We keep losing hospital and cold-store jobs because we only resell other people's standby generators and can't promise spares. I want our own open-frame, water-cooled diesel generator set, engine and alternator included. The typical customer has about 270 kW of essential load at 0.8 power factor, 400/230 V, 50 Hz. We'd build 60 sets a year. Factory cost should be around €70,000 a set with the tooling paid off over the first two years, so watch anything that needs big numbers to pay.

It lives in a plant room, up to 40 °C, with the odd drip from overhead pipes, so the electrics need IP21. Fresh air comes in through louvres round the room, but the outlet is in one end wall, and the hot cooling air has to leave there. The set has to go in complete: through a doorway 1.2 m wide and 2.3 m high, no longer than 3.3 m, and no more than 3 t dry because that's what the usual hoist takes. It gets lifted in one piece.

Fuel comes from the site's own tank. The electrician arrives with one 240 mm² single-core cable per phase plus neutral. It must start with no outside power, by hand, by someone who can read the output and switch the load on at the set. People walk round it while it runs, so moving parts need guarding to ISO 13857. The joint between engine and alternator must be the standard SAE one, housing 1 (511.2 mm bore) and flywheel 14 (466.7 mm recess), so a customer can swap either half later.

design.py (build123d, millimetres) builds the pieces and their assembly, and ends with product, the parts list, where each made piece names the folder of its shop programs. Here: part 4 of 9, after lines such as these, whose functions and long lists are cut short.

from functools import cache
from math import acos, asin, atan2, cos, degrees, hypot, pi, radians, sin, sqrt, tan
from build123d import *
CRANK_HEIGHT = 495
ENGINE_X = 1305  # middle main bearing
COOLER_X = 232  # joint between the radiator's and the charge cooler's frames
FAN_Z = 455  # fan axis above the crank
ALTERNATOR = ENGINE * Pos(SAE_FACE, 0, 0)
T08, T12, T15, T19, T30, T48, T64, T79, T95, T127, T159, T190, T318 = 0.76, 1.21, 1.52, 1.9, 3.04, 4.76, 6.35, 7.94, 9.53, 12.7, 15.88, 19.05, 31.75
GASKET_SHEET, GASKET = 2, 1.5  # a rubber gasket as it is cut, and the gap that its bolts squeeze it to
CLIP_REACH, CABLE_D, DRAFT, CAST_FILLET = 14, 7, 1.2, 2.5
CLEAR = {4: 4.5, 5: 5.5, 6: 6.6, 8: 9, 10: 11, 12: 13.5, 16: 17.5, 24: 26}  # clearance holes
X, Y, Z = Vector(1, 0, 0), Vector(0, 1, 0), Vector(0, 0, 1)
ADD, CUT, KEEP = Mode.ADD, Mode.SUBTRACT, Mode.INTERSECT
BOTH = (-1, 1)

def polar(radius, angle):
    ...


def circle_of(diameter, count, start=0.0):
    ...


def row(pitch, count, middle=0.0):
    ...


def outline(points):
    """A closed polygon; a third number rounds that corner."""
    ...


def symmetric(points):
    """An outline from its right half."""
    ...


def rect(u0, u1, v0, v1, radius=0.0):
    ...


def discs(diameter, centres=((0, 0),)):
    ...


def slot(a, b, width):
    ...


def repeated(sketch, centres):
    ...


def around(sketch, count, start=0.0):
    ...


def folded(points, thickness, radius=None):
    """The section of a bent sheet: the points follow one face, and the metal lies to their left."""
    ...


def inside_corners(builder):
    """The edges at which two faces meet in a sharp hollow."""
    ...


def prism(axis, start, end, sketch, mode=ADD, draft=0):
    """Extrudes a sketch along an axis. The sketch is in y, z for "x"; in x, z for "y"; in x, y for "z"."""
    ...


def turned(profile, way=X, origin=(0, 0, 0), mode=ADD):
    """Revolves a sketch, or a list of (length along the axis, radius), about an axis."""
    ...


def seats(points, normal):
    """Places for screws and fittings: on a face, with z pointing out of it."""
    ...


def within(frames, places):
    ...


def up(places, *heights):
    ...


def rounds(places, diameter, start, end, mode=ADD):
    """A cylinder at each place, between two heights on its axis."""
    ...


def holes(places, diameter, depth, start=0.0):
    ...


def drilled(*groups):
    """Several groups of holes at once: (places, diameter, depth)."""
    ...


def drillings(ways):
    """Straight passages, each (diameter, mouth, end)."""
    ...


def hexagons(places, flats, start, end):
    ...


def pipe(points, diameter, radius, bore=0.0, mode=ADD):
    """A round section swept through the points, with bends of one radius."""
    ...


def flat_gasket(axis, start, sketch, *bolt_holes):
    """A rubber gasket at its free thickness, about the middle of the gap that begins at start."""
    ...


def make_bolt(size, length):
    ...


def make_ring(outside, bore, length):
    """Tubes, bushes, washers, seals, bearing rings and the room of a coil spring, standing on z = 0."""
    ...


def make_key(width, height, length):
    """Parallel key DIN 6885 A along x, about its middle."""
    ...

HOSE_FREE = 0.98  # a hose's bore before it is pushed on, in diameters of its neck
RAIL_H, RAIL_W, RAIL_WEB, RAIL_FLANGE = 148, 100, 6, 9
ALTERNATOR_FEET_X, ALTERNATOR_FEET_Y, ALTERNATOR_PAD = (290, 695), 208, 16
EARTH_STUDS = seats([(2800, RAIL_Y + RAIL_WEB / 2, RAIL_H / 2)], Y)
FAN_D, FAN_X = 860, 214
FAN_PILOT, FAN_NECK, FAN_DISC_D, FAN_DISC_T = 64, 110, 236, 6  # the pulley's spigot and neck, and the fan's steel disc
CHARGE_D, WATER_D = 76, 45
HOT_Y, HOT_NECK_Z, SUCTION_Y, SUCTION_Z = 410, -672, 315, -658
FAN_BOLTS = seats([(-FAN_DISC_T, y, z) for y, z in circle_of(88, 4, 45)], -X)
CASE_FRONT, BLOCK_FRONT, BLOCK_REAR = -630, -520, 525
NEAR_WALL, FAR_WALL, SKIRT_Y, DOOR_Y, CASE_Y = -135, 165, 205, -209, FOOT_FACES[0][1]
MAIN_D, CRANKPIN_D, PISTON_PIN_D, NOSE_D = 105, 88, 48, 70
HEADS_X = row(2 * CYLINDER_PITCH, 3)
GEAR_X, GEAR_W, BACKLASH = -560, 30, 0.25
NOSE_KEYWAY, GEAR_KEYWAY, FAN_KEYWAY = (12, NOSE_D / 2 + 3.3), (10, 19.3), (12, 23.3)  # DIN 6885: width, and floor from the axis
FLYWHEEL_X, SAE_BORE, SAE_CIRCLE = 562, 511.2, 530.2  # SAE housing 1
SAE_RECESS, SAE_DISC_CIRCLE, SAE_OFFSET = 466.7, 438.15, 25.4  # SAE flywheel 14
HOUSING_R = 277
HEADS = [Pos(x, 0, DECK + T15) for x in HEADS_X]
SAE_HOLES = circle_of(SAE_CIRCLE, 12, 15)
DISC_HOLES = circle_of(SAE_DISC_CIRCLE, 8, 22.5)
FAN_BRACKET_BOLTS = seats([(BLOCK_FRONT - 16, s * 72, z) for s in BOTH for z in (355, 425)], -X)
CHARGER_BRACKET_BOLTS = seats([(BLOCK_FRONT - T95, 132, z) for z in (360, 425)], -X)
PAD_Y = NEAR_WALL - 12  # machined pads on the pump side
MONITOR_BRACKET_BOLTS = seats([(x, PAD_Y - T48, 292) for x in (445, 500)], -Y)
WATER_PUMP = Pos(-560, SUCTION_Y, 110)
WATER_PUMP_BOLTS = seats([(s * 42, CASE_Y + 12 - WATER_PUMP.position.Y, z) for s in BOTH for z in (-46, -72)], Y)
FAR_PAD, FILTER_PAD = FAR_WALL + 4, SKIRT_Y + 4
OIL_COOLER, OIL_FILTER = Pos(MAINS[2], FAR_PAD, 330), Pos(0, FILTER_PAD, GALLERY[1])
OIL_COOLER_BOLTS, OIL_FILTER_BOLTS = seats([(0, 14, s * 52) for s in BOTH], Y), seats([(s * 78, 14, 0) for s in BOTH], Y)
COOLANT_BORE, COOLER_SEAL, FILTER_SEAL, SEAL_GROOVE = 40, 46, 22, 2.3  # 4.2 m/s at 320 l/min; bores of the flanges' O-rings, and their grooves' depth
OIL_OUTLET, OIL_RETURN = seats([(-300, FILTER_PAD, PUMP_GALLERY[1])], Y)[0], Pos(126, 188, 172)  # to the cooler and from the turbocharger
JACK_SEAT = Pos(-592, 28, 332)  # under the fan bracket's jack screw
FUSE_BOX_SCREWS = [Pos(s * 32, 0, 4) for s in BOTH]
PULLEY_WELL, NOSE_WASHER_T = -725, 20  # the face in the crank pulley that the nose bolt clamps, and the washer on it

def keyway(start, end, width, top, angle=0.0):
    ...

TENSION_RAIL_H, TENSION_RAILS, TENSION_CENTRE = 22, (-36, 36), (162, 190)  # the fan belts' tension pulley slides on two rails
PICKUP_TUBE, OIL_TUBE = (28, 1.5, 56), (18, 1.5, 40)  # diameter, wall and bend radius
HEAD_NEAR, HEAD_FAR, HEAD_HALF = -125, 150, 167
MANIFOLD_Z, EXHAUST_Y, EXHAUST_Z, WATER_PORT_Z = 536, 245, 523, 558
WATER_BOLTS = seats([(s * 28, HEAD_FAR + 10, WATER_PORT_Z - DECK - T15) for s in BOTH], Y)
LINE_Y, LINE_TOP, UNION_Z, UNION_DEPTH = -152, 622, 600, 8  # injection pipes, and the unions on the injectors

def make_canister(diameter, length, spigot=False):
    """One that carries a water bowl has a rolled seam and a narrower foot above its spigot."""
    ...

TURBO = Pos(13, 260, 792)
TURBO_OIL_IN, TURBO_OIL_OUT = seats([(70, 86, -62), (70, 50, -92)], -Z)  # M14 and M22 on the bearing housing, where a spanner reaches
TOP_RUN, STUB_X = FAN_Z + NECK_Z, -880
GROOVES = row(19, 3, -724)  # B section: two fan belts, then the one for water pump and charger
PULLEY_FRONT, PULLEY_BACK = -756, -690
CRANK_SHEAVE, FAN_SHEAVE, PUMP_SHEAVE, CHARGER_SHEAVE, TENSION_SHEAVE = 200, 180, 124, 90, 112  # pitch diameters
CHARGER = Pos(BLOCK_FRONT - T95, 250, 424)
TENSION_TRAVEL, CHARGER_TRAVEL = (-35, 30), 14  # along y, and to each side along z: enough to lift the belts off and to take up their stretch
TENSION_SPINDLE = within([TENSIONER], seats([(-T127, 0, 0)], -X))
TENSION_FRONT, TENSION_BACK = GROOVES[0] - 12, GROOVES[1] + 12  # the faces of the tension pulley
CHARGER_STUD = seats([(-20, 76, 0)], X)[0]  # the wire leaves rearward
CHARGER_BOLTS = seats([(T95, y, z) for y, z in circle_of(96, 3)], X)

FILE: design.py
DAMPER_BOLTS = seats([(-678, y, z) for y, z in circle_of(136, 6)], X)
FAN_AXIS = Pos(0, 0, FAN_Z)
FAN_FACE = COOLER_X + FAN_X - ENGINE_X
FAN_BEARINGS = (-676, -580)  # front faces
FAN_SEAT = 79.98  # 80 N7, for bearings 6208
FAN_KEY = Pos(-722, 0, 19)
FAN_END_BOLT = seats([(-755 - T79, 0, 0)], -X)
THERMOSTAT = Pos(-570, 0, 700)  # the joint under its cover
THERMOSTAT_BOLTS = seats([(s * 32, t * 32, 10) for s in BOTH for t in BOTH], Z)
COOLANT_SENSORS = seats([(s * 20, -12, -82) for s in BOTH], -Z)
TOP_PIPE = [(THERMOSTAT.position.X, 0, 796), (THERMOSTAT.position.X, 0, TOP_RUN), (-968, 0, TOP_RUN)]
SUCTION_PIPE = [(-655, SUCTION_Y, 14), (-655, SUCTION_Y, FAN_Z + SUCTION_Z), (-968, SUCTION_Y, FAN_Z + SUCTION_Z)]
WATER_TUBE = (WATER_D, 2, 135)
WATER_RAIL_Y, WATER_RAIL_Z, WATER_RAIL_D = 178, 652, 52
BYPASS_PORTS = seats([(-486, WATER_RAIL_Y + 34, WATER_RAIL_Z)], Y) + within([WATER_PUMP], seats([(36, 0, 0)], X))  # round the shut thermostat
JACK_SCREW = JACK_SEAT * Pos(0, 0, 35)  # sets the fan's height in its ring
COOLER_AXIS_Y = 90  # from the block's side
COOLER_OIL_IN, COOLER_OIL_OUT = seats([(x - OIL_COOLER.position.X, COOLER_AXIS_Y, -74) for x in (OIL_OUTLET.position.X + 90, -30)], -Z)
OIL_CANISTER, OIL_SENSOR = Pos(0, 112, -18), Pos(-18, 140, 18)
FILTER_OIL_IN, FILTER_TAPPING = Pos(-30, FAR_PAD + COOLER_AXIS_Y - FILTER_PAD, 26), Pos(20, TURBO.position.Y + 70 - FILTER_PAD, 26)
FEED_TUBE, DRAIN_TUBE = (10, 1.5, 25), (16, 1.5, 36)


def socket(frame, port, height=-UNION_DEPTH):
    """A point on a port's axis; the end of its pipe, unless a height is given."""
    return (frame * port * Pos(0, 0, height)).position


COOLER_PIPE = [socket(Pos(), OIL_OUTLET, 14), socket(Pos(), OIL_OUTLET, 96), socket(OIL_COOLER, COOLER_OIL_IN, 50), socket(OIL_COOLER, COOLER_OIL_IN)]
FILTER_PIPE = [socket(OIL_FILTER, FILTER_OIL_IN), socket(OIL_COOLER, COOLER_OIL_OUT)]
FEED_END, DRAIN_END = (socket(TURBO, port, 14) for port in (TURBO_OIL_IN, TURBO_OIL_OUT))
TURBO_FEED = [socket(OIL_FILTER, FILTER_TAPPING), socket(OIL_FILTER, FILTER_TAPPING, 62), (190, FEED_END.Y, 240), (190, FEED_END.Y, 340),
              (FEED_END.X, FEED_END.Y, 340), FEED_END]  # its loop gives as the hot manifold lifts the turbocharger
TURBO_DRAIN = [socket(Pos(), OIL_RETURN, 14), socket(Pos(), OIL_RETURN, 90), (OIL_RETURN.position.X, DRAIN_END.Y, 350), (DRAIN_END.X, DRAIN_END.Y, 420), DRAIN_END]
OIL_LINE_CLAMP = Pos(DRAIN_END.X, DRAIN_END.Y, 450)  # steadies the feed on the drain pipe


def grooves(diameter, places, origin=(0, 0, 0)):
    r, flank = diameter / 2 + 4.2, tan(radians(20))
    turned(repeated(outline([(-8.5 - flank, r + 1), (15 * flank - 8.5, r - 15), (8.5 - 15 * flank, r - 15), (8.5 + flank, r + 1)]), [(x, 0) for x in places]), origin=origin, mode=CUT)


def axis_of(unit):
    return Vector(0, unit.position.Y, unit.position.Z)


def make_belt(drive):
    """A B-section V-belt about x = 0, round pulleys (unit, pitch diameter) that follow each other from +y toward +z."""
    pulleys = [(axis_of(unit), diameter / 2) for unit, diameter in drive]
    spans = [degrees(atan2((b - a).Z, (b - a).Y) - acos((ra - rb) / (b - a).length)) for (a, ra), (b, rb) in zip(pulleys, pulleys[1:] + pulleys[:1])]
    rim = lambda k, angle: pulleys[k][0] + (0, *polar(pulleys[k][1], angle))
    with BuildPart() as belt:
        with BuildLine() as path:
            for k, leaves in enumerate(spans):
                arrives = spans[k - 1]
                Line(rim(k - 1, arrives), rim(k, arrives))
                ThreePointArc(rim(k, arrives), rim(k, arrives + (leaves - arrives) % 360 / 2), rim(k, leaves))
        section = symmetric([(8.5, 4.2), (8.5 - 11 * tan(radians(20)), -6.8)])
        start, end = rim(-1, spans[-1]), rim(0, spans[-1])
        sweep(Plane(start, x_dir=X, z_dir=end - start) * section.face(), path.wire())
    return belt.part

def make_crank_pulley():
    rim = CRANK_SHEAVE / 2 + 4.2
    with BuildPart() as pulley:
        turned([(GEAR_X, NOSE_D / 2), (GEAR_X, 44), (GEAR_X - 2, 45), (PULLEY_BACK, 45), (PULLEY_BACK, rim), (PULLEY_FRONT, rim), (PULLEY_FRONT, 76), (PULLEY_WELL, 72), (PULLEY_WELL, NOSE_D / 2)])
        grooves(CRANK_SHEAVE, GROOVES)
        keyway(PULLEY_WELL, GEAR_X, *NOSE_KEYWAY)
        holes(DAMPER_BOLTS, 10, 36)
    return pulley.part


def make_nose_washer():
    """Bridges the pulley's bore under the bolt's 250 kN, and centres in it."""
    top, spigot = NOSE_WASHER_T, NOSE_D / 2 - 0.15
    with BuildPart() as washer:
        turned([(-3, CLEAR[24] / 2), (-3, spigot - 1), (-2, spigot), (0, spigot), (0, 50), (top - 2, 50), (top, 48), (top, CLEAR[24] / 2)], Z)
    return washer.part


def make_fan_end_washer():
    return make_ring(50, CLEAR[16], T79)


def make_damper():
    with BuildPart() as damper:
        turned([(-690, 45.05), (-690, 130, 4), (-656, 130, 4), (-656, 84), (-678, 84), (-678, 45.05)])
        holes(DAMPER_BOLTS, CLEAR[10], 12)
    return damper.part


FAN_NOSE, FAN_CORE, FAN_RIB = FAN_BEARINGS[0] - 8, 70, 14


def fan_bracket_casting(stock=0):
    with BuildPart() as bracket:
        prism("x", BLOCK_FRONT, -660, rect(-FAN_RIB / 2, FAN_RIB / 2, -110, -30), draft=DRAFT)
        prism("y", -20, 20, outline([(-596, -116), (-662, -42), (-662, -116)]), CUT)
        prism("x", BLOCK_FRONT, -618, rect(-47, 47, -117, -102, 4), draft=DRAFT)
        prism("x", BLOCK_FRONT, BLOCK_FRONT - 18, rect(-92, 92, -121, -8, 16), draft=3)
        fillet(inside_corners(bracket), CAST_FILLET)
        prism("x", BLOCK_FRONT, FAN_NOSE - stock, discs(106), draft=DRAFT)
        fillet(inside_corners(bracket), CAST_FILLET)
        prism("x", BLOCK_FRONT, FAN_NOSE - stock, discs(FAN_CORE), CUT)
    return bracket.part


def make_fan_bracket():
    front, rear = FAN_BEARINGS
    bolts = [tuple(bolt.position)[1:] for bolt in within([FAN_AXIS.inverse()], FAN_BRACKET_BOLTS)]
    with BuildPart() as bracket:
        add(fan_bracket_casting())
        prism("x", FAN_NOSE, rear + 18, discs(FAN_SEAT), CUT)
        prism("x", front - 2.65, front, discs(83.5), CUT)
        prism("x", BLOCK_FRONT - 16, BLOCK_FRONT, repeated(slot((0, -5), (0, 5), CLEAR[12]), bolts), CUT)  # to centre the fan
        prism("x", BLOCK_FRONT - 18, BLOCK_FRONT - 16, repeated(discs(25, [(0, z) for z in row(5, 3)]), bolts), CUT)
        rounds([FAN_AXIS.inverse() * JACK_SEAT], 12, 0, 22, CUT)
    return bracket.part


def make_fan_shaft():
    front, rear = FAN_BEARINGS
    with BuildPart() as shaft:
        turned([(-753, 0), (-753, 19), (-752, 19.99), (front - 0.5, 19.99), (front, 20.005), (front + 18, 20.005), (front + 18, 24), (rear, 24), (rear, 20.005),
                (rear + 19, 20.005), (rear + 20, 19), (rear + 20, 0)])
        add(FAN_KEY * make_key(12, 8, 50), mode=CUT)
        holes(FAN_END_BOLT, 16, 47)
    return shaft.part


def make_fan_pulley():
    rim, pilot, tip = FAN_SHEAVE / 2 + 4.2, FAN_PILOT / 2 - 0.02, FAN_FACE - FAN_DISC_T
    with BuildPart() as pulley:
        turned([(FAN_BEARINGS[0], 20), (FAN_BEARINGS[0], 26), (PULLEY_BACK - 2, 26), (PULLEY_BACK - 2, rim), (PULLEY_FRONT, rim),
                (PULLEY_FRONT, FAN_NECK / 2, 6), (FAN_FACE, FAN_NECK / 2), (FAN_FACE, pilot), (tip + 1, pilot), (tip, pilot - 1), (tip, 27), (-755, 27), (-755, 20)])
        grooves(FAN_SHEAVE, GROOVES[:2])
        keyway(-755, FAN_BEARINGS[0], *FAN_KEYWAY)
        holes(within([Pos(FAN_FACE, 0, 0)], FAN_BOLTS), 10, 32)
    return pulley.part


def make_water_pump():
    x, y, z = WATER_PUMP.position
    inlet, mouth = [(SUCTION_PIPE[0][0] - x, 0)], SUCTION_PIPE[0][2] + 8 - z
    with BuildPart() as pump:
        turned([(-126, 0), (-126, 30), (-30, 33), (-30, 64, 12), (30, 64, 12), (30, 0)])
        prism("y", CASE_Y - y, CASE_Y - y + 12, rect(-55, 55, -84, 20, 8))
        prism("y", CASE_Y - y, -30, rect(-16, 16, -50, 16, 6))
        prism("x", 30, 36, discs(34))
        prism("x", 20, 36, discs(22), CUT)
        prism("z", 0, 112, discs(WATER_D))
        prism("z", mouth, 0, discs(WATER_D, inlet))
        prism("z", mouth, 0, discs(COOLANT_BORE, inlet), CUT)
        prism("x", -115, 0, discs(52), CUT)
        prism("z", 0, 112, discs(COOLANT_BORE), CUT)
        prism("x", -22, 22, discs(110), CUT)
        prism("x", -126, -20, discs(20.1), CUT)
        holes(WATER_PUMP_BOLTS, CLEAR[8], 12)
    return pump.part


def make_tension_plate():
    slack, tight = TENSION_TRAVEL
    with BuildPart() as plate:
        prism("x", -T127, 0, rect(-tight - 19, 19 - slack, -55, 55, 12) - repeated(slot((-tight, 0), (-slack, 0), CLEAR[10]), [(0, z) for z in TENSION_RAILS]) - discs(12))
    return plate.part


def make_tension_spindle():
    back, front = (TENSION_SPINDLE[0].position.X - x for x in (TENSION_BACK + 0.1, TENSION_FRONT - 0.1))
    with BuildPart() as spindle:
        turned([(-12, 0), (-12, 6), (0, 6), (0, 17), (back, 17), (back, 12.5), (front, 12.5), (front, 17), (front + 4, 17), (front + 4, 0)], Z)
        hexagons([Pos()], 36, 0, 14)
    return spindle.part


def make_tension_pulley():
    with BuildPart() as pulley:
        turned(rect(TENSION_FRONT, TENSION_BACK, 12.55, TENSION_SHEAVE / 2 + 4.2))
        grooves(TENSION_SHEAVE, GROOVES[:2])
    return pulley.part


def make_unit_pulley(diameter, shaft):
    """The pulley and shaft of a belt-driven unit; its groove is at x = 0."""
    with BuildPart() as pulley:
        turned([(-10, 0), (-10, diameter / 2 + 4.2), (12, diameter / 2 + 4.2), (12, 16), (18.8, 16), (18.8, 10), (shaft, 10), (shaft, 0)])
        grooves(diameter, [0])
    return pulley.part


def make_charger():
    nose = GROOVES[2] + 19 - CHARGER.position.X
    with BuildPart() as charger:
        turned([(0, 0), (0, 68, 8), (-40, 68), (-40, 71), (-84, 71), (-84, 68), (-132, 68, 18), (-132, 26), (nose, 24), (nose, 0)])
        prism("x", -124, -92, around(rect(63, 75, -4, 4), 16), CUT)
        turned([(-14, 0), (-14, 8), (0, 8), (0, 4), (12, 4), (12, 0)], Y, CHARGER_STUD.position)
        prism("x", nose, -60, discs(20.1), CUT)
        holes(CHARGER_BOLTS, 8, 29)
    return charger.part


def make_charger_bracket():
    _, y, z = CHARGER.position
    with BuildPart() as bracket:
        prism("x", 0, T95, outline([(112 - y, 340 - z, 12), (-6, -74, 30), (66, -44, 20), (66, 44, 20), (-6, 74, 30), (-50, 74, 20), (112 - y, 445 - z, 12)]) - discs(40))
        prism("x", 0, T95, repeated(slot((0, -CHARGER_TRAVEL), (0, CHARGER_TRAVEL), CLEAR[8]), [(p.position.Y, p.position.Z) for p in CHARGER_BOLTS]), CUT)  # to tension the belt
        holes(within([CHARGER.inverse()], CHARGER_BRACKET_BOLTS), CLEAR[10], T95)
    return bracket.part


def water_flange():
    return rect(-38, 38, -25, 25, 16)


def make_bypass_hose():
    top, bottom = (port.position for port in up(BYPASS_PORTS, 9))
    with BuildPart() as hose:
        pipe([top, (top.X, 338, top.Z), (-400, 338, 420), (-400, bottom.Y, bottom.Z), bottom], 23, 70, 16 * HOSE_FREE)
    return hose.part


def water_manifold_casting():
    """Gathers the coolant from the three heads, behind the rocker covers, and ends in the thermostat housing."""
    x, _, top = THERMOSTAT.position
    y, z, face, ports = WATER_RAIL_Y, WATER_RAIL_Z, HEAD_FAR + GASKET, [(h, WATER_PORT_Z) for h in HEADS_X]
    rail = [(HEADS_X[2] + 26, y, z), (x, y, z), (x, 20, z)]
    with BuildPart() as manifold:
        prism("y", -42, 42, outline([(x - 43, top), (x - 43, top - 62, 10), (x - 34, top - 82, 6), (x + 34, top - 82, 6), (x + 43, top - 62, 10), (x + 43, top)]))
        pipe(rail, WATER_RAIL_D, 60)
        prism("z", WATER_PORT_Z - 22, z, repeated(rect(-18, 18, -21, 21, 10), [(h, y) for h in HEADS_X]))
        prism("y", face, HEAD_FAR + 10, repeated(water_flange(), ports))
        rounds(BYPASS_PORTS[:1], 34, -28, 0)
        fillet(inside_corners(manifold).filter_by(lambda edge: edge.center().Z > WATER_PORT_Z + 30), CAST_FILLET)
        pipe([(HEADS_X[2] + 18, y, z), *rail[1:]], COOLANT_BORE, 60, mode=CUT)
        prism("z", WATER_PORT_Z - 16, z, repeated(slot((0, -3), (0, 3), 24), [(h, y) for h in HEADS_X]), CUT)
        prism("y", face, y, repeated(slot((0, -3.5), (0, 3.5), 23), ports), CUT)
        holes([THERMOSTAT], 62, 70)
    return manifold.part


def make_water_manifold():
    with BuildPart() as manifold:
        add(water_manifold_casting())
        drilled((within(HEADS, WATER_BOLTS), CLEAR[8], 10), (within([THERMOSTAT], THERMOSTAT_BOLTS), 8, 29), (within([THERMOSTAT], COOLANT_SENSORS), 12, 20),
                ([THERMOSTAT], 68, 2), (BYPASS_PORTS[:1], 22, 24))
    return manifold.part


def make_water_gasket():
    return flat_gasket("y", HEAD_FAR, Pos(0, WATER_BOLTS[0].position.Z) * (water_flange() - discs(31)), (WATER_BOLTS, CLEAR[8]))


def make_thermostat_gasket():
    return flat_gasket("z", 0, rect(-43, 43, -42, 42, 10) - discs(58), (THERMOSTAT_BOLTS, CLEAR[8]))


def make_thermostat():
    with BuildPart() as thermostat:
        turned([(0, 34.04), (-2, 34.04), (-2, 11), (-36, 11), (-36, 0), (10, 0), (10, 5), (0, 8)], Z)
        prism("z", -2, 0, discs(17, circle_of(39, 6)), CUT)
    return thermostat.part


def make_thermostat_cover():
    with BuildPart() as cover:
        prism("z", GASKET, 10, rect(-43, 43, -42, 42, 10))
        turned([(10, 0), (10, 33), (22, WATER_D / 2), (88, WATER_D / 2), (88, 0)], Z)
        turned([(0, 0), (0, 28), (8, 28), (20, COOLANT_BORE / 2), (88, COOLANT_BORE / 2), (88, 0)], Z, mode=CUT)
        holes(THERMOSTAT_BOLTS, CLEAR[8], 10)
    return cover.part


PUMP_HOSE = [(WATER_PUMP * Pos(0, 0, 78)).position, (WATER_PUMP * Pos(0, 0, 220)).position, (OIL_COOLER * Pos(-300, COOLER_AXIS_Y, 0)).position,
             (OIL_COOLER * Pos(-216, COOLER_AXIS_Y, 0)).position]


def make_pump_hose():
    with BuildPart() as hose:
        pipe(PUMP_HOSE, WATER_D + 8, 60, WATER_D * HOSE_FREE)
    return hose.part


def cooler_flange():
    return rect(-32, 32, -70, 70, 14) - discs(COOLANT_BORE) - discs(CLEAR[12], [(0, bolt.position.Z) for bolt in OIL_COOLER_BOLTS])


def filter_flange():
    return slot((-78, 0), (78, 0), 36) - discs(16) - discs(CLEAR[12], [(bolt.position.X, 0) for bolt in OIL_FILTER_BOLTS])


def sealed_flange(flange, seal):
    """It is bolted metal to metal, with an O-ring in a groove round its port."""
    prism("y", 0, 14, flange)
    prism("y", 0, SEAL_GROOVE, discs(seal + 6) - discs(seal - 2), CUT)


def make_oil_cooler():
    axis = (0, COOLER_AXIS_Y, 0)
    with BuildPart() as cooler:
        turned([(-250, 0), (-250, WATER_D / 2), (-212, WATER_D / 2), (-190, 54), (-176, 54), (-176, 62), (-160, 62), (-160, 54), (170, 54), (170, 62), (186, 62),
                (186, 54), (210, 54, 20), (210, 0)], origin=axis)
        hexagons([COOLER_OIL_IN, COOLER_OIL_OUT], 30, -26, 0)
        turned([(-156, 23), (-156, 49), (166, 49), (166, 23)], origin=axis, mode=CUT)
        prism("y", 14, COOLER_AXIS_Y + 10, rect(-40, 28, -27, 27, 10))
        sealed_flange(cooler_flange(), COOLER_SEAL)
        pipe([(-250, COOLER_AXIS_Y, 0), axis, (0, 0, 0)], COOLANT_BORE, 30, mode=CUT)
        drilled(([COOLER_OIL_IN, COOLER_OIL_OUT], 18, UNION_DEPTH), ([COOLER_OIL_IN, COOLER_OIL_OUT], 15, 32))
    return cooler.part


def make_oil_filter_head():
    (x, y, _), middle = FILTER_OIL_IN.position, (0, OIL_CANISTER.position.Y, 0)
    with BuildPart() as head:
        sealed_flange(filter_flange(), FILTER_SEAL)
        prism("y", 14, 90, rect(-46, 20, -17, 17, 8))
        turned([(-14, 0), (-14, 12), (0, 12), (0, 60), (36, 60, 8), (36, 0)], Z, OIL_CANISTER.position)
        hexagons([FILTER_OIL_IN], 27, -12, 0)
        hexagons([FILTER_TAPPING], 17, -12, 0)
        drilled(([FILTER_OIL_IN], 18, UNION_DEPTH), ([FILTER_TAPPING], 10, UNION_DEPTH), ([OIL_SENSOR], 12, 21))
        drillings([(14, FILTER_OIL_IN.position, (x, y, 0)), (15, (x, y - 8, 0), (x, 100, 0)), (14, (x, 92, -18), (x, 92, 0))])  # to the element's outside
        drillings([(17, (*middle[:2], -32), (*middle[:2], 9)), (16, (0, 0, 0), middle), (7, FILTER_TAPPING.position, FILTER_TAPPING.position - Z * 30),
                   *((5, middle, (port.position.X, port.position.Y, 0)) for port in (FILTER_TAPPING, OIL_SENSOR))])  # from its inside
    return head.part


def make_filter_pipe():
    return make_ring(OIL_TUBE[0], OIL_TUBE[0] - 2 * OIL_TUBE[1], FILTER_PIPE[1].Z - FILTER_PIPE[0].Z)


def make_oil_line_clamp():
    """Two steel jaws and their bolt, about the drain pipe."""
    apart = FEED_END.Y - DRAIN_END.Y
    with BuildPart() as clamp:
        prism("z", -8, 8, discs(DRAIN_TUBE[0] + 4) + discs(FEED_TUBE[0] + 4, [(0, apart)]) + rect(-3, 3, 0, apart) - discs(DRAIN_TUBE[0]) - discs(FEED_TUBE[0], [(0, apart)]))
        add(seats([(3, apart / 2 + 1.5, 0)], X)[0] * make_bolt(6, 14))
        hexagons(seats([(-3, apart / 2 + 1.5, 0)], -X), 10, 0, 5)
    return clamp.part


def make_oil_filter():
    with BuildPart() as canister:
        add(make_canister(118, 200))
        turned([(-20, 46), (-20, 57), (-188, 57), (-188, 46)], Z, mode=CUT)
        turned([(0, 27), (0, 45), (-8, 45), (-8, 57), (-20, 57), (-20, 27)], Z, mode=CUT)
        prism("z", -188, -18, discs(22), CUT)
        prism("z", -180, -30, around(rect(8, 48, -1.5, 1.5), 8), CUT)
    return canister.part


# ---------------------------------------------------------------- engine monitor
MONITOR_TILT, MONITOR_DEPTH = 57, 32
MONITOR = Pos(514, -190, 390) * Rot(MONITOR_TILT, 0, 0)  # middle of its back
MONITOR_SCREWS = seats([(x, y, -T48) for x in (-72, -12) for y in (-10, 36)], -Z)
MONITOR_LEADS = seats([(x, -73, 16) for x in (-78, -62, 60)], -Y) + seats([(108, -52, 14)], X) + seats([(x, -30, 0) for x in (66, 38)], -Z)
KEY_PLACE = Pos(72, -36, MONITOR_DEPTH)


def make_monitor():
    with BuildPart() as monitor:
        prism("z", 0, MONITOR_DEPTH, rect(-108, 108, -73, 73, 12))
        fillet(monitor.edges().group_by(Axis.Z)[-1], 4)
        prism("z", MONITOR_DEPTH - 1, MONITOR_DEPTH, rect(-98, 98, -63, 63, 6) - discs(30, [(72, -36)]) - discs(9, [(56, 40), (80, 40)]), CUT)
        prism("z", MONITOR_DEPTH - 3, MONITOR_DEPTH, rect(-50, 28, 8, 38, 2), CUT)
        drilled(([KEY_PLACE], 16.1, 20), (MONITOR_SCREWS, 5, 15))
    return monitor.part


def make_monitor_key():
    with BuildPart() as key:
        prism("z", -20, 3, discs(16))
        prism("x", -1.5, 1.5, rect(-4, 4, 3, 12) + rect(-13, 13, 10, 34, 8) - discs(6, [(0, 27)]))
    return key.part


def make_fuse_box():
    with BuildPart() as box:
        prism("z", 0, 28, rect(-24, 24, -34, 34, 5))
        fillet(box.edges().group_by(Axis.Z)[-1], 3)
        prism("z", 0, 4, slot((-32, 0), (32, 0), 18))
        holes(FUSE_BOX_SCREWS, CLEAR[6], 4)
    return box.part


def make_monitor_bracket():
    low, high = ((MONITOR * Pos(0, y, 0)).position for y in (-70, 50))
    with BuildPart() as bracket:
        prism("x", 425, 520, folded([(high.Y, high.Z), (low.Y, low.Z), (PAD_Y - T48, low.Z), (PAD_Y - T48, 274)], T48))
        drilled((MONITOR_BRACKET_BOLTS, CLEAR[8], T48), (within([MONITOR], MONITOR_SCREWS), CLEAR[5], T48))
    return bracket.part


# ---------------------------------------------------------------- alternator, about the SAE face
BARREL_R, BARREL_FRONT, BARREL_REAR, SCREEN_R = 268, 180, 948, 283
STATOR_R, STATOR_BORE, AIR_GAP, SLOTS = 245, 170, 2.5, 48
CORE_X, CORE_LENGTH, SHAFT_D = 250, 460, 100  # 0.8 T in the gap, 1.75 T in the yoke
CORE_END, OVERHANG = CORE_X + CORE_LENGTH, 84
STATOR_TOOTH, STATOR_SLOT, ARMATURE_TOOTH, ARMATURE_SLOT, TOOTH_TIP = 10.6, 35, 13, 22, 2  # widths of teeth and depths of slots; 1.7 T in the stator's teeth
LINER_ROOM, WEDGE_ROOM = 0.6, 1.5  # for the insulation beside a winding, and for the wedge or collar that closes it in
POLE_W, POLE_ROOT, POLE_SHOE, COIL_BUILD = 104, 85, 135, 31
EXCITER_X, EXCITER_LENGTH, EXCITER_R, EXCITER_BORE, EXCITER_SLOTS = 800, 66, 100, 90, 24
EXCITER_GAP, EXCITER_COIL_TOP, EXCITER_YOKE = 0.7, 140, (292, 340)
RECTIFIER_X, RECTIFIER_T, RECTIFIER_BORE, BEARING_X = 892, 10, 85, 950  # the diodes face the windows of the end shield
RECTIFIER_FACE = RECTIFIER_X + RECTIFIER_T
SHAFT_CLIPS = [(RECTIFIER_FACE + 0.1, 81.5, 3), (BEARING_X + 35.1, 67, 2.5)]  # DIN 471, behind rectifier and bearing: place, groove and thickness
SHAFT_GROOVES = [[(x + u, d / 2 + v) for u, v in ((0, 0), (t + 0.15, 0), (t + 0.15, 3), (0, 3))] for x, d, t in SHAFT_CLIPS]
CREEP_RING_X, CREEP_RING_D = BEARING_X + 16, 149  # the rear bearing slides in its seat, and an O-ring keeps it from turning there
DISC_COUNT = 3
HUB_X = DISC_COUNT * T15 - SAE_OFFSET
HUB_END, HUB_KEYWAY, CORE_KEYWAY = 58, (25, 51.3), (28, 56.4)
HUB_PILOT, HUB_NOSE, HUB_D = 120, -SAE_OFFSET - T64, 192  # the pilot centres the discs and their clamp ring
ROTOR_FAN_X, ROTOR_FAN_BORE, ROTOR_FAN_KEYWAY = (78, 152), 94, (14, 50.8)
BARREL_BORE = BARREL_R - T79
RING_BORE, RING_HOLES = 480, circle_of(500, 8, 22.5)
# Cooling air comes in at the rear, passes behind the stator core and between the poles, and is led round the end winding into the fan's eye.
THROAT_R, BAFFLE_X, BAFFLE_T, FAN_EYE = 233, 138, 6.5, 185
STATOR_TIGHT = 0.04  # the bars centre the core, and the dowels hold it
BAR_SECTION, BAR_RELIEF = (20, 30), STATOR_R + 1
BAR_SEAT = [(CORE_X, STATOR_R - STATOR_TIGHT / 2), (CORE_END + 2, STATOR_R - STATOR_TIGHT / 2), (CORE_END + 10, BAR_RELIEF), (BARREL_REAR, BAR_RELIEF)]  # stop, seat and lead-in
BAR_HOLES = circle_of(BAR_RELIEF + BARREL_BORE, 8)
PLAIN_BARS, PINNED_BARS = ([Rot(45 * k, 0, 0) for k in numbers] for numbers in ((0, 2, 4, 5, 6, 7), (1, 3)))
BAR_DOWEL, STATOR_DOWEL = seats([(620, BARREL_R, 0)], Y), (16, 45)  # two of them take the torque of a short circuit
STATOR_DOWELS, STATOR_DOWEL_TIGHT = within(PINNED_BARS, BAR_DOWEL), 0.06
ADAPTOR_BOLTS = seats([(22, y, z) for y, z in SAE_HOLES], X)
BARREL_BOLTS = seats([(BARREL_FRONT - 20, y, z) for y, z in RING_HOLES], -X)
DISC_BOLTS = seats([(HUB_X, y, z) for y, z in DISC_HOLES], X)
HUB_HOLES = circle_of(150, 8)
HUB_BOLTS = seats([(HUB_NOSE, y, z) for y, z in HUB_HOLES], -X)
SHIELD_FACE = BARREL_REAR + 10
END_BOLTS = seats([(SHIELD_FACE, y, z) for y, z in BAR_HOLES], X)
SHIELD_BACK, REAR_COVER_R = BEARING_X + 49, 220
REAR_COVER_BOLTS = seats([(SHIELD_BACK + T15, y, z) for y, z in circle_of(400, 4, 45)], X)
EXCITER_HOLES, EXCITER_POLES = circle_of(sum(EXCITER_YOKE) / 2, 4, 45), [Rot(45 * k, 0, 0) for k in range(8)]
EXCITER_BOLTS = seats([(EXCITER_X, y, z) for y, z in EXCITER_HOLES], -X)
POLES = [Rot(90 * k, 0, 0) for k in range(4)]
DAMPER_HOLES = [polar(157, 90 + a) for a in row(14, 4)]
DIODE_HOLES, DIODE_PLATES = circle_of(162, 6, -30), [Rot(120 * k, 0, 0) for k in range(3)]
DIODES = seats([(RECTIFIER_FACE + T95, y, z) for y, z in DIODE_HOLES], X)
DIODE_PLATE_SCREWS = seats([(RECTIFIER_FACE + T95, y, z) for y, z in circle_of(162, 3)], X)
FIELD_LEAD_R, ARMATURE_LEAD_R = 58, 84  # where the leads pass through the exciter's armature and the rectifier disc
FIELD_LEAD_HOLES = circle_of(2 * FIELD_LEAD_R, 6, -30)
VARISTOR = seats([(RECTIFIER_FACE, *polar(60, 60))], X)[0]  # across the field
COIL_SUPPORT = (16, CORE_LENGTH + 2 * (COIL_BUILD + 4))  # a rod through each pole shoe holds the end turns in: diameter and length
COIL_WEDGES = within(POLES, [Pos(CORE_X + x, 0, 0) for x in row(160, 2, CORE_LENGTH / 2)])
LEAD_WINDOWS = [(824, 902, 115, 142), (724, 762, 101, 40), (720, 764, 64, 80)]  # in the barrel: from x, to x, angle and width
BARREL_EARTH = seats([(EARTH_STUDS[0].position.X - ALTERNATOR.position.X - 30, BARREL_R, 0)], Y)
ROTOR_KEYS = [(Pos(18, 0, 44), (25, 14, 63)), (Pos(116, 0, 46), (14, 9, 56)), (Pos(CORE_X + CORE_LENGTH / 2, 0, 48), (28, 16, 250))]
FOOT_BAR_Z = RAIL_H + 2 * ALTERNATOR_PAD - CRANK_HEIGHT
FOOT_WEB_Y = 163
ALTERNATOR_MOUNTS = [Pos(x, s * ALTERNATOR_FEET_Y, FOOT_BAR_Z) for x in ALTERNATOR_FEET_X for s in BOTH]


ADAPTOR_RINGS = (  # SAE adaptor 1, and the spigot for the barrel
    [(-5, 244), (-5, SAE_BORE / 2 - 1.05), (-4, SAE_BORE / 2 - 0.05), (0, SAE_BORE / 2 - 0.05), (0, HOUSING_R), (5, HOUSING_R), (5, SCREEN_R), (22, SCREEN_R), (22, 244)],
    [(BARREL_FRONT + x, r) for x, r in ((-20, THROAT_R), (-20, SCREEN_R), (-3, SCREEN_R), (0, SCREEN_R - 3), (0, RING_BORE / 2 - 0.05), (4, RING_BORE / 2 - 0.05), (4, THROAT_R))])


def adaptor_casting():
    root, wall = ADAPTOR_RINGS[1][0][0], THROAT_R + BAFFLE_T
    with BuildPart() as adaptor:
        prism("x", 20, BARREL_FRONT - 18, around(rect(254, SCREEN_R - 3, -14, 14, 5), 6))
        for ring in ADAPTOR_RINGS:
            turned(ring)
        fillet(inside_corners(adaptor).filter_by(lambda edge: edge.length < SCREEN_R), CAST_FILLET)
        turned([(BAFFLE_X, FAN_EYE), (BAFFLE_X, wall, 11), (root, wall, CAST_FILLET), (root, wall + 4), (root + 2, wall + 4), (root + 2, THROAT_R),
                (BAFFLE_X + BAFFLE_T, THROAT_R, 5), (BAFFLE_X + BAFFLE_T, FAN_EYE, 4)])  # the fan's shroud
    return adaptor.part


def make_adaptor():
    with BuildPart() as adaptor:
        add(adaptor_casting())
        drilled((ADAPTOR_BOLTS, CLEAR[10], 22), (BARREL_BOLTS, CLEAR[10], 20))
    return adaptor.part


SCREEN_X = (8, 174)
SCREEN_GAP, SCREEN_EAR = T64, 28
SCREEN_BOLTS = seats([(x, SCREEN_R + 16, SCREEN_GAP / 2 + T08) for x in (30, 152)], Z)  # on the far side


def make_outlet_screen():
    """A perforated band, drawn tight round the adaptor by two bolts that clamp its ends onto a spacer."""
    r, gap = SCREEN_R, SCREEN_GAP / 2
    with BuildSketch() as band:
        add(discs(2 * (r + T08)) + rect(0, r + SCREEN_EAR, -gap - T08, gap + T08) - discs(2 * r) - rect(0, 2 * r, -gap, gap))
        for height, radius in ((gap, 2 * T08), (gap + T08, T08)):
            fillet([v for v in band.vertices() if abs(abs(v.Y) - height) < 0.01 and 0 < v.X < r + 1.3], radius)
    with BuildPart() as screen:
        prism("x", *SCREEN_X, band.sketch)
        holes(SCREEN_BOLTS, CLEAR[6], 12)
        angles = row(2.3, 74) + row(2.3, 32, 135) + row(2.3, 32, 225)
        add([Rot(a, 0, 0) * Pos(x - 4, -r - 4, -4) * Solid.make_box(8, 8, 8) for a in angles for x in row(11.4, 11, 92)], mode=CUT, clean=False)
    return screen.part


def make_screen_spacer():
    with BuildPart() as spacer:
        prism("z", -SCREEN_GAP / 2, SCREEN_GAP / 2, rect(*SCREEN_X, SCREEN_R + 4, SCREEN_R + SCREEN_EAR, 3))
        holes(SCREEN_BOLTS, CLEAR[6], 12)
    return spacer.part


def make_barrel():
    with BuildPart() as barrel:
        prism("x", BARREL_FRONT, BARREL_REAR, Rot(0, 0, -90) * (discs(2 * BARREL_R) - discs(2 * BARREL_BORE)))
        vent = prism("z", BARREL_BORE - 2, BARREL_R + 1, slot((0, -7), (0, 7), 10), Mode.PRIVATE)
        add([Rot(s * a, 0, 0) * Pos(x, 0, 0) * vent for s in BOTH for middle in (111, 157) for a in row(7.5, 4, middle) for x in row(23, 6, 856)], mode=CUT)
        for x0, x1, angle, width in LEAD_WINDOWS:
            loft([Rot(angle - 90, 0, 0) * Pos(0, 0, f * BARREL_R) * rect(x0, x1, -f * width / 2, f * width / 2, 14).face() for f in (0.9, 1.05)], mode=CUT)
        holes(STATOR_DOWELS, *STATOR_DOWEL)
    return barrel.part


def make_barrel_ring(bore=RING_BORE):
    with BuildPart() as ring:
        prism("x", 0, T190, discs(2 * BARREL_BORE) - discs(bore) - discs(10, RING_HOLES))
    return ring.part


def make_stator_bar(pinned=False):
    depth, width = BAR_SECTION
    back = sqrt(BARREL_BORE ** 2 - (width / 2) ** 2)
    with BuildPart() as bar:
        prism("x", BARREL_FRONT + T190, BARREL_REAR, rect(back - depth, back, -width / 2, width / 2))
        turned([(CORE_X, 0), *BAR_SEAT, (BARREL_REAR, 0)], mode=CUT)
        holes(END_BOLTS[:1], 8, 36)
        if pinned:
            holes(BAR_DOWEL, *STATOR_DOWEL)
    return bar.part


def make_stator_dowel():  # driven through barrel and bar into the core's back
    size, length = STATOR_DOWEL
    r = (size + STATOR_DOWEL_TIGHT) / 2
    with BuildPart() as dowel:
        turned([(0, 0), (0, r - 1), (3, r), (length - 0.5, r), (length, r - 0.5), (length, 0)], Z)
    return dowel.part


def make_foot_web():
    top = -sqrt(BARREL_R ** 2 - FOOT_WEB_Y ** 2) - FOOT_BAR_Z - T318
    with BuildPart() as web:
        prism("y", -T95, 0, rect(-235, 235, 0, top))
    return web.part


def make_foot_bar():
    with BuildPart() as bar:
        prism("z", 0, T318, rect(-32.5, 32.5, -240, 240) - discs(CLEAR[16], [(0, s * ALTERNATOR_FEET_Y) for s in BOTH]))
    return bar.part


def make_alternator_lug():
    with BuildPart() as lug:
        prism("x", -T95 / 2, T95 / 2, outline([(-238, 110), (-238, 262, 38), (-60, 262), (-60, 110)]) - discs(2 * BARREL_R) - discs(36, [(-198, 224)]) - rect(-95, 0, 0, 300))
    return lug.part


RATING_PLATE, RATING_PLATE_ANGLES = (280, 425), (136, 157)  # along the barrel, and round it from +y


def make_rating_plate():
    sector = outline([(0, 0), *(polar(2 * BARREL_R, a) for a in RATING_PLATE_ANGLES)])
    with BuildPart() as plate:
        prism("x", *RATING_PLATE, (discs(2 * (BARREL_R + T08)) - discs(2 * BARREL_R)) & sector)
    return plate.part


def core_slots(count, inner, outer, tooth):
    """What parallel teeth leave open between two radii."""
    return discs(2 * outer) - discs(2 * inner) - around(rect(inner - 1, outer + 1, -tooth / 2, tooth / 2), count, 180 / count)


def stator_stack():
    slots = core_slots(SLOTS, STATOR_BORE + TOOTH_TIP, STATOR_BORE + STATOR_SLOT, STATOR_TOOTH)
    with BuildPart() as core:
        prism("x", 0, CORE_LENGTH, discs(2 * STATOR_R) - discs(2 * STATOR_BORE) - slots - around(rect(STATOR_BORE - 1, STATOR_BORE + 4, -2, 2), SLOTS))
    return core.part


def make_stator_core():
    with BuildPart() as core:
        add(stator_stack())
        holes(within([Pos(-CORE_X, 0, 0)], STATOR_DOWELS), STATOR_DOWEL[0], STATOR_DOWEL[1] + 3)
    return core.part


def make_stator_winding():
    """Three phases in star, with their end windings."""
    with BuildPart() as winding:
        prism("x", -16, CORE_LENGTH + 16, core_slots(SLOTS, STATOR_BORE + TOOTH_TIP + WEDGE_ROOM, STATOR_BORE + STATOR_SLOT, STATOR_TOOTH + 2 * LINER_ROOM))
        for near, far in ((-14, -OVERHANG), (CORE_LENGTH + 14, CORE_LENGTH + OVERHANG)):
            turned([(near, STATOR_BORE + 2), (far, STATOR_BORE + 2, 18), (far, STATOR_BORE + 50, 18), (near, STATOR_BORE + 50, 8)])
    return winding.part


SHAFT_STEPS = [  # from, to and diameter
    (HUB_X + 1, HUB_END, 90.1), (HUB_END, ROTOR_FAN_X[1], ROTOR_FAN_BORE + 0.09), (ROTOR_FAN_X[1], CORE_X - 30, 104), (CORE_X - 30, CORE_X, 112),
    (CORE_X, CORE_END + 10, SHAFT_D + 0.1), (CORE_END + 10, EXCITER_X, 96), (EXCITER_X, RECTIFIER_X, EXCITER_BORE + 0.08),
    (RECTIFIER_X, RECTIFIER_FACE + 10, RECTIFIER_BORE + 0.1), (RECTIFIER_FACE + 10, BEARING_X, 82), (BEARING_X, BEARING_X + 42, 70.02)]  # the last is 70 m5
SHAFT_SEATS, SEAT_LEAD = [SHAFT_STEPS[k] for k in (0, 1, 4, 6, 7, 9)], 1  # for hub, fan, poles, exciter, rectifier and bearing


def shaft_profile(stock=0.0):
    """Each seat has a lead-in at the end from which its piece is pressed on; the stock lies on the seats."""
    points = []
    for a, b, d in SHAFT_STEPS:
        start, end, way = (a, b, 1) if a < CORE_X else (b, a, -1)
        seat = [(start, d / 2 - SEAT_LEAD), (start + 2 * way * (SEAT_LEAD + stock), d / 2 + stock), (end, d / 2 + stock)]
        points += seat[::way] if (a, b, d) in SHAFT_SEATS else [(a, d / 2), (b, d / 2)]
    return points


def make_rotor_shaft():
    with BuildPart() as shaft:
        turned([(SHAFT_STEPS[0][0], 0), *shaft_profile(), (SHAFT_STEPS[-1][1], 0)])
        for groove in SHAFT_GROOVES:
            turned(groove, mode=CUT)
        add([place * make_key(*size) for place, size in ROTOR_KEYS], mode=CUT)
    return shaft.part


def rotor_lamination(pole_width, bore):
    shoe = (discs(2 * (STATOR_BORE - AIR_GAP)) & rect(-90, 90, POLE_SHOE, 200)) - discs(8, DAMPER_HOLES)
    pole = shoe + rect(-pole_width / 2, pole_width / 2, POLE_ROOT - 1, POLE_SHOE + 1) - discs(COIL_SUPPORT[0] + 0.2, [(0, POLE_SHOE + COIL_SUPPORT[0] / 2)])
    return rect(-POLE_ROOT, POLE_ROOT, -POLE_ROOT, POLE_ROOT) + around(pole, 4) - discs(bore)


def make_rotor_core():
    with BuildPart() as core:
        prism("x", 0, CORE_LENGTH, rotor_lamination(POLE_W, SHAFT_D))
        keyway(0, CORE_LENGTH, *CORE_KEYWAY)
    return core.part


def coil(length, width, build, low, high):
    """The room of a coil round a pole that stands along z."""
    inside = width / 2 + LINER_ROOM
    prism("z", low, high, rect(-build - 4, length + build + 4, -width / 2 - build, width / 2 + build, build + 4) - rect(-4, length + 4, -inside, inside, 4))


def make_field_coil():
    with BuildPart() as field:
        coil(CORE_LENGTH, POLE_W, COIL_BUILD, POLE_ROOT + WEDGE_ROOM, POLE_SHOE)
    return field.part


def make_coil_wedge():
    """A strut between two field coils, under the tips of their pole shoes; the air passes below and above it."""
    side = POLE_W / 2 + COIL_BUILD
    half = [(side + 7, POLE_SHOE - 18, 3), (side + 5, POLE_SHOE - 32, 2), (side, POLE_SHOE - 32), (side, POLE_SHOE), (side + 7, POLE_SHOE)]
    with BuildPart() as wedge:
        prism("x", -6, 6, outline([*half, *((v, u, *r) for u, v, *r in reversed(half))]))
    return wedge.part


def make_damper_plate():
    """A copper end lamination, which joins the bars of all four poles into one cage."""
    with BuildPart() as plate:
        prism("x", 0, T30, rotor_lamination(POLE_W - 8, 120))
    return plate.part


def rotor_fan_casting():
    (front, rear), r = ROTOR_FAN_X, ROTOR_FAN_BORE / 2
    with BuildPart() as fan:
        turned([(front, r), (front, 234), (front + 8, 234), (front + 8, 70, 8), (rear, 66), (rear, r)])
        prism("x", front + 7, BAFFLE_X - 4, around(rect(140, 231, -3.5, 3.5), 13))
        fillet(inside_corners(fan), CAST_FILLET)
    return fan.part

def make_rotor_fan():
    with BuildPart() as fan:
        add(rotor_fan_casting())
        keyway(*ROTOR_FAN_X, *ROTOR_FAN_KEYWAY)
    return fan.part


def make_coupling_hub():
    pilot = (HUB_PILOT - 0.05) / 2
    with BuildPart() as hub:
        turned([(HUB_NOSE, 45), (HUB_NOSE, pilot - 1), (HUB_NOSE + 2, pilot), (HUB_X, pilot), (HUB_X, HUB_D / 2), (HUB_X + 32, HUB_D / 2), (HUB_X + 32, 64, 2), (HUB_END, 64), (HUB_END, 45)])
        keyway(HUB_NOSE, HUB_END, *HUB_KEYWAY)
        holes(HUB_BOLTS, 16, 44)
    return hub.part


def make_coupling_disc():  # SAE disc 14
    with BuildPart() as disc:
        prism("x", 0, T15, discs(SAE_RECESS - 0.1) - discs(HUB_PILOT) - discs(16.5, HUB_HOLES) - discs(CLEAR[12], DISC_HOLES))
    return disc.part


def make_clamp_ring():  # spreads the bolts' load over the discs
    with BuildPart() as ring:
        prism("x", 0, T64, discs(HUB_D) - discs(HUB_PILOT + 0.5) - discs(CLEAR[16], HUB_HOLES))
    return ring.part


def make_exciter_armature():
    slots = core_slots(EXCITER_SLOTS, EXCITER_R - ARMATURE_SLOT, EXCITER_R - TOOTH_TIP, ARMATURE_TOOTH)
    with BuildPart() as core:
        prism("x", 0, EXCITER_LENGTH, discs(2 * EXCITER_R) - discs(EXCITER_BORE) - slots - around(rect(EXCITER_R - 3, EXCITER_R + 1, -1.5, 1.5), EXCITER_SLOTS))
        prism("x", 0, EXCITER_LENGTH, discs(10, FIELD_LEAD_HOLES), CUT)
    return core.part


def make_armature_winding():
    with BuildPart() as winding:
        prism("x", -5, EXCITER_LENGTH + 5, core_slots(EXCITER_SLOTS, EXCITER_R - ARMATURE_SLOT, EXCITER_R - TOOTH_TIP - WEDGE_ROOM, ARMATURE_TOOTH + 2 * LINER_ROOM))
        for x in (-22, EXCITER_LENGTH + 4):
            turned(rect(x, x + 18, EXCITER_R - 26, EXCITER_R - 1))
    return winding.part


def make_exciter_field_core():
    with BuildPart() as core:
        poles = around(rect(90, 148, -20, 20) + rect(90, 107, -30, 30), 8)
        prism("x", 0, EXCITER_LENGTH, discs(EXCITER_YOKE[1]) - discs(EXCITER_YOKE[0]) + poles - discs(2 * (EXCITER_R + EXCITER_GAP)) - discs(CLEAR[8], EXCITER_HOLES))
    return core.part


def make_exciter_coil():
    with BuildPart() as field:
        coil(EXCITER_LENGTH, 40, 20, 107, EXCITER_COIL_TOP)
    return field.part


def make_rectifier_disc():
    with BuildPart() as disc:
        prism("x", RECTIFIER_X, RECTIFIER_FACE, discs(196) - discs(RECTIFIER_BORE) - discs(8.4, DIODE_HOLES) - discs(10, FIELD_LEAD_HOLES)
              - discs(14, circle_of(2 * ARMATURE_LEAD_R, 3, 60)))
        holes([VARISTOR, *DIODE_PLATE_SCREWS], 6, RECTIFIER_T + T95)
    return disc.part


def make_diode_plate():
    """The heat sink of one phase; its two diodes screw in from the rear, and their studs key it to the disc."""
    with BuildPart() as plate:
        prism("x", RECTIFIER_FACE, RECTIFIER_FACE + T95, (discs(190) - discs(134)) & outline([(0, 0), polar(200, -50), polar(200, 50)]))
        drilled((DIODES[:2], 8, T95), (DIODE_PLATE_SCREWS[:1], CLEAR[6], T95))
    return plate.part


def make_diode():
    with BuildPart() as diode:
        turned([(-13, 0), (-13, 4), (0, 4), (0, 7), (12, 7), (12, 2), (18, 2), (18, 0)], Z)
        hexagons([Pos()], 17, 0, 4)
    return diode.part


def make_varistor():
    with BuildPart() as varistor:
        turned([(-9, 0), (-9, 3), (0, 3), (0, 5), (10, 5), (10, 11, 1), (20, 11, 2), (20, 0)], Z)
    return varistor.part


SHIELD_SPIGOT = [(BARREL_REAR - 16, BAR_RELIEF - 1), (BARREL_REAR - 15, BAR_RELIEF - 0.06), (BARREL_REAR, BAR_RELIEF - 0.06)]
SHIELD_SEAT = [(BEARING_X + x, r) for x, r in ((49, 46), (39, 46), (39, 75.01), (-3, 75.01), (-4, 76))]
EXCITER_END = EXCITER_X + EXCITER_LENGTH
EXCITER_REGISTER = [(EXCITER_END + x, EXCITER_YOKE[1] / 2 + r) for x, r in ((-10, -30), (-10, 1), (-8, 0.05), (0, 0.05), (0, -30))]  # turned with the bearing's seat
SHIELD_GROOVE = [(CREEP_RING_X + x, CREEP_RING_D / 2 + r) for x, r in ((-2, 0), (-2, 3), (2, 3), (2, 0))]


def end_shield_casting():
    """Dished, with four spokes; the diodes are changed through the windows between them."""
    with BuildPart() as shield:
        prism("x", SHIELD_BACK - 26, SHIELD_BACK, around(rect(80, REAR_COVER_R - 2, -18, 18), 4, 45))
        turned([(BARREL_REAR - 16, 228), *SHIELD_SPIGOT, (BARREL_REAR, BARREL_R), (SHIELD_FACE, BARREL_R), (SHIELD_FACE, 238, 4), (SHIELD_BACK, REAR_COVER_R),
                (SHIELD_BACK, REAR_COVER_R - 16), (SHIELD_BACK - 30, REAR_COVER_R - 4, 20), (BARREL_REAR, 228, 20)])
        turned([(BEARING_X - 4, 94), (SHIELD_BACK, 94), *SHIELD_SEAT])
        prism("x", EXCITER_REGISTER[0][0], SHIELD_BACK - 20, around(rect(146, 182, -13, 13, 6), 4, 45))
        fillet(inside_corners(shield).filter_by(lambda edge: edge.length < STATOR_R), CAST_FILLET)
    return shield.part


def make_end_shield():
    with BuildPart() as shield:
        add(end_shield_casting())
        turned(SHIELD_GROOVE, mode=CUT)
        turned(EXCITER_REGISTER, mode=CUT)
        drilled((END_BOLTS, CLEAR[8], 10), (EXCITER_BOLTS, 8, EXCITER_LENGTH + 22), (REAR_COVER_BOLTS, 6, 17))
    return shield.part


def make_rear_cover():
    with BuildPart() as cover:
        prism("x", 0, T15, discs(2 * REAR_COVER_R) - around(slot((104, 0), (200, 0), 8), 48, 3.75))
        holes(within([Pos(-SHIELD_BACK, 0, 0)], REAR_COVER_BOLTS), CLEAR[6], T15)
    return cover.part


# ---------------------------------------------------------------- terminal box, breaker and meters
BOX_FRONT, BOX_REAR, BOX_Y, BOX_FLOOR, BOX_TOP = 524, 932, 285, 140, 540
BOX_MIDDLE, BOX_HALF = (BOX_FRONT + BOX_REAR) / 2, (BOX_REAR - BOX_FRONT) / 2
LID = Pos(BOX_MIDDLE, 0, BOX_TOP + T19)
LID_SCREWS = seats([(s * 180, t * (BOX_Y - 14), 0) for s in BOTH for t in BOTH], Z)
BREAKER = Location(Plane((BOX_REAR - 114, 0, 410), x_dir=-Z, z_dir=X))
BREAKER_PITCH, BREAKER_PAD_Y, BAR_PITCH, POST_Y, POST_H = 45, 113.5, 78, 202, 40
NEUTRAL_Y = 174
PLATE_Z, PLATE_T = 37 - POST_H, T48  # the mounting plate's face, under the insulating sheet, and its thickness
PLATE_Y = POST_Y + 16  # it ends short of the lugs, so that a socket reaches their nuts from behind
BREAKER_SCREWS = seats([(s * 22.5, t * 90, 30) for s in BOTH for t in BOTH], Z)
BREAKER_BOLTS = seats([(k * BREAKER_PITCH, s * BREAKER_PAD_Y, 37 + T95) for s in BOTH for k in (-1, 0, 1)], Z)
POSTS = [*seats([(k * BAR_PITCH, s * POST_Y, PLATE_Z) for s in BOTH for k in (-1, 0, 1)], Z), *seats([(x, NEUTRAL_Y, PLATE_Z - PLATE_T) for x in (-39, 39)], -Z)]
BARS = [Pos(0, 0, 37 + T95 / 2) * Rot(0, flip, turn) for flip in (0, 180) for turn in (0, 180)]
TRANSFORMERS = [Pos(k * BAR_PITCH, -156, 37 + T95 / 2) * Rot(90, 0, 0) for k in (-1, 0, 1)]
BOARD = Pos(0, -150, PLATE_Z - 14) * Rot(180, 0, 0)
BOARD_SIZE, BOARD_T = (132, 96, 3), 1.6  # length, width and corner radius
BOARD_HOLES = [(s * 58, t * 40) for s in BOTH for t in BOTH]
BEARER_X, BEARER_TOP = 788, 284
PLATE_BOLTS = seats([(BEARER_X, s * 88, BEARER_TOP + PLATE_T) for s in BOTH], Z)
CABLE_X, CABLE_Y, CABLE_Z = 696, 490, (230, 520)  # the cable box on the far side gives 250 from the bars' bolts to the glands
CABLE_FLANGE, FLANGE_SETBACK = 24, 50
GLANDS = seats([(x, CABLE_Y + T95, z) for x, z in (*((878, z) for z in row(BAR_PITCH, 3, 402)), (748, 324))], Y)  # M36 x 1.5, for one core of 240 mm2 each
GLAND_PLATE_BOLTS = seats([(x, CABLE_Y - T19, z) for x in (CABLE_X + FLANGE_SETBACK + 14, BOX_REAR - 34) for z in (CABLE_Z[0] - 13, CABLE_Z[1] + 13)], -Y)
TERMINAL_WINDOW = (-260, 260, 312, 508)  # in the rear wall, over all bolts of the breaker and its bars
TERMINAL_SCREWS = seats([(BOX_REAR + T19, s * 271, z) for s in BOTH for z in row(160, 2, BREAKER.position.Z)], X)
EAR_Y, EAR_Z = (226, 256), (512, 536)  # the mounting plate's two ears, bolted to cleats on the side walls
EAR_BOLTS = seats([(BREAKER.position.X + PLATE_Z - PLATE_T, s * sum(EAR_Y) / 2, sum(EAR_Z) / 2) for s in BOTH], -X)
BARREL_TAPE = Pos(300, 0, 0) * Rot(10, 0, 0) * Pos(0, 0, BARREL_R + 3)
LEAD_GROMMET = seats([(BOX_FRONT, -22, 310)], -X)
LOUVRE, LOUVRES = (60, 10, 5), [(s * 192, z) for s in BOTH for z in row(15, 9, 430)]  # length, width and height; places
METER_BOX = LID * Pos(-8, -180, 18)  # lower edge of its front
METER_W, METER_H, METER_D = 304, 180, 240
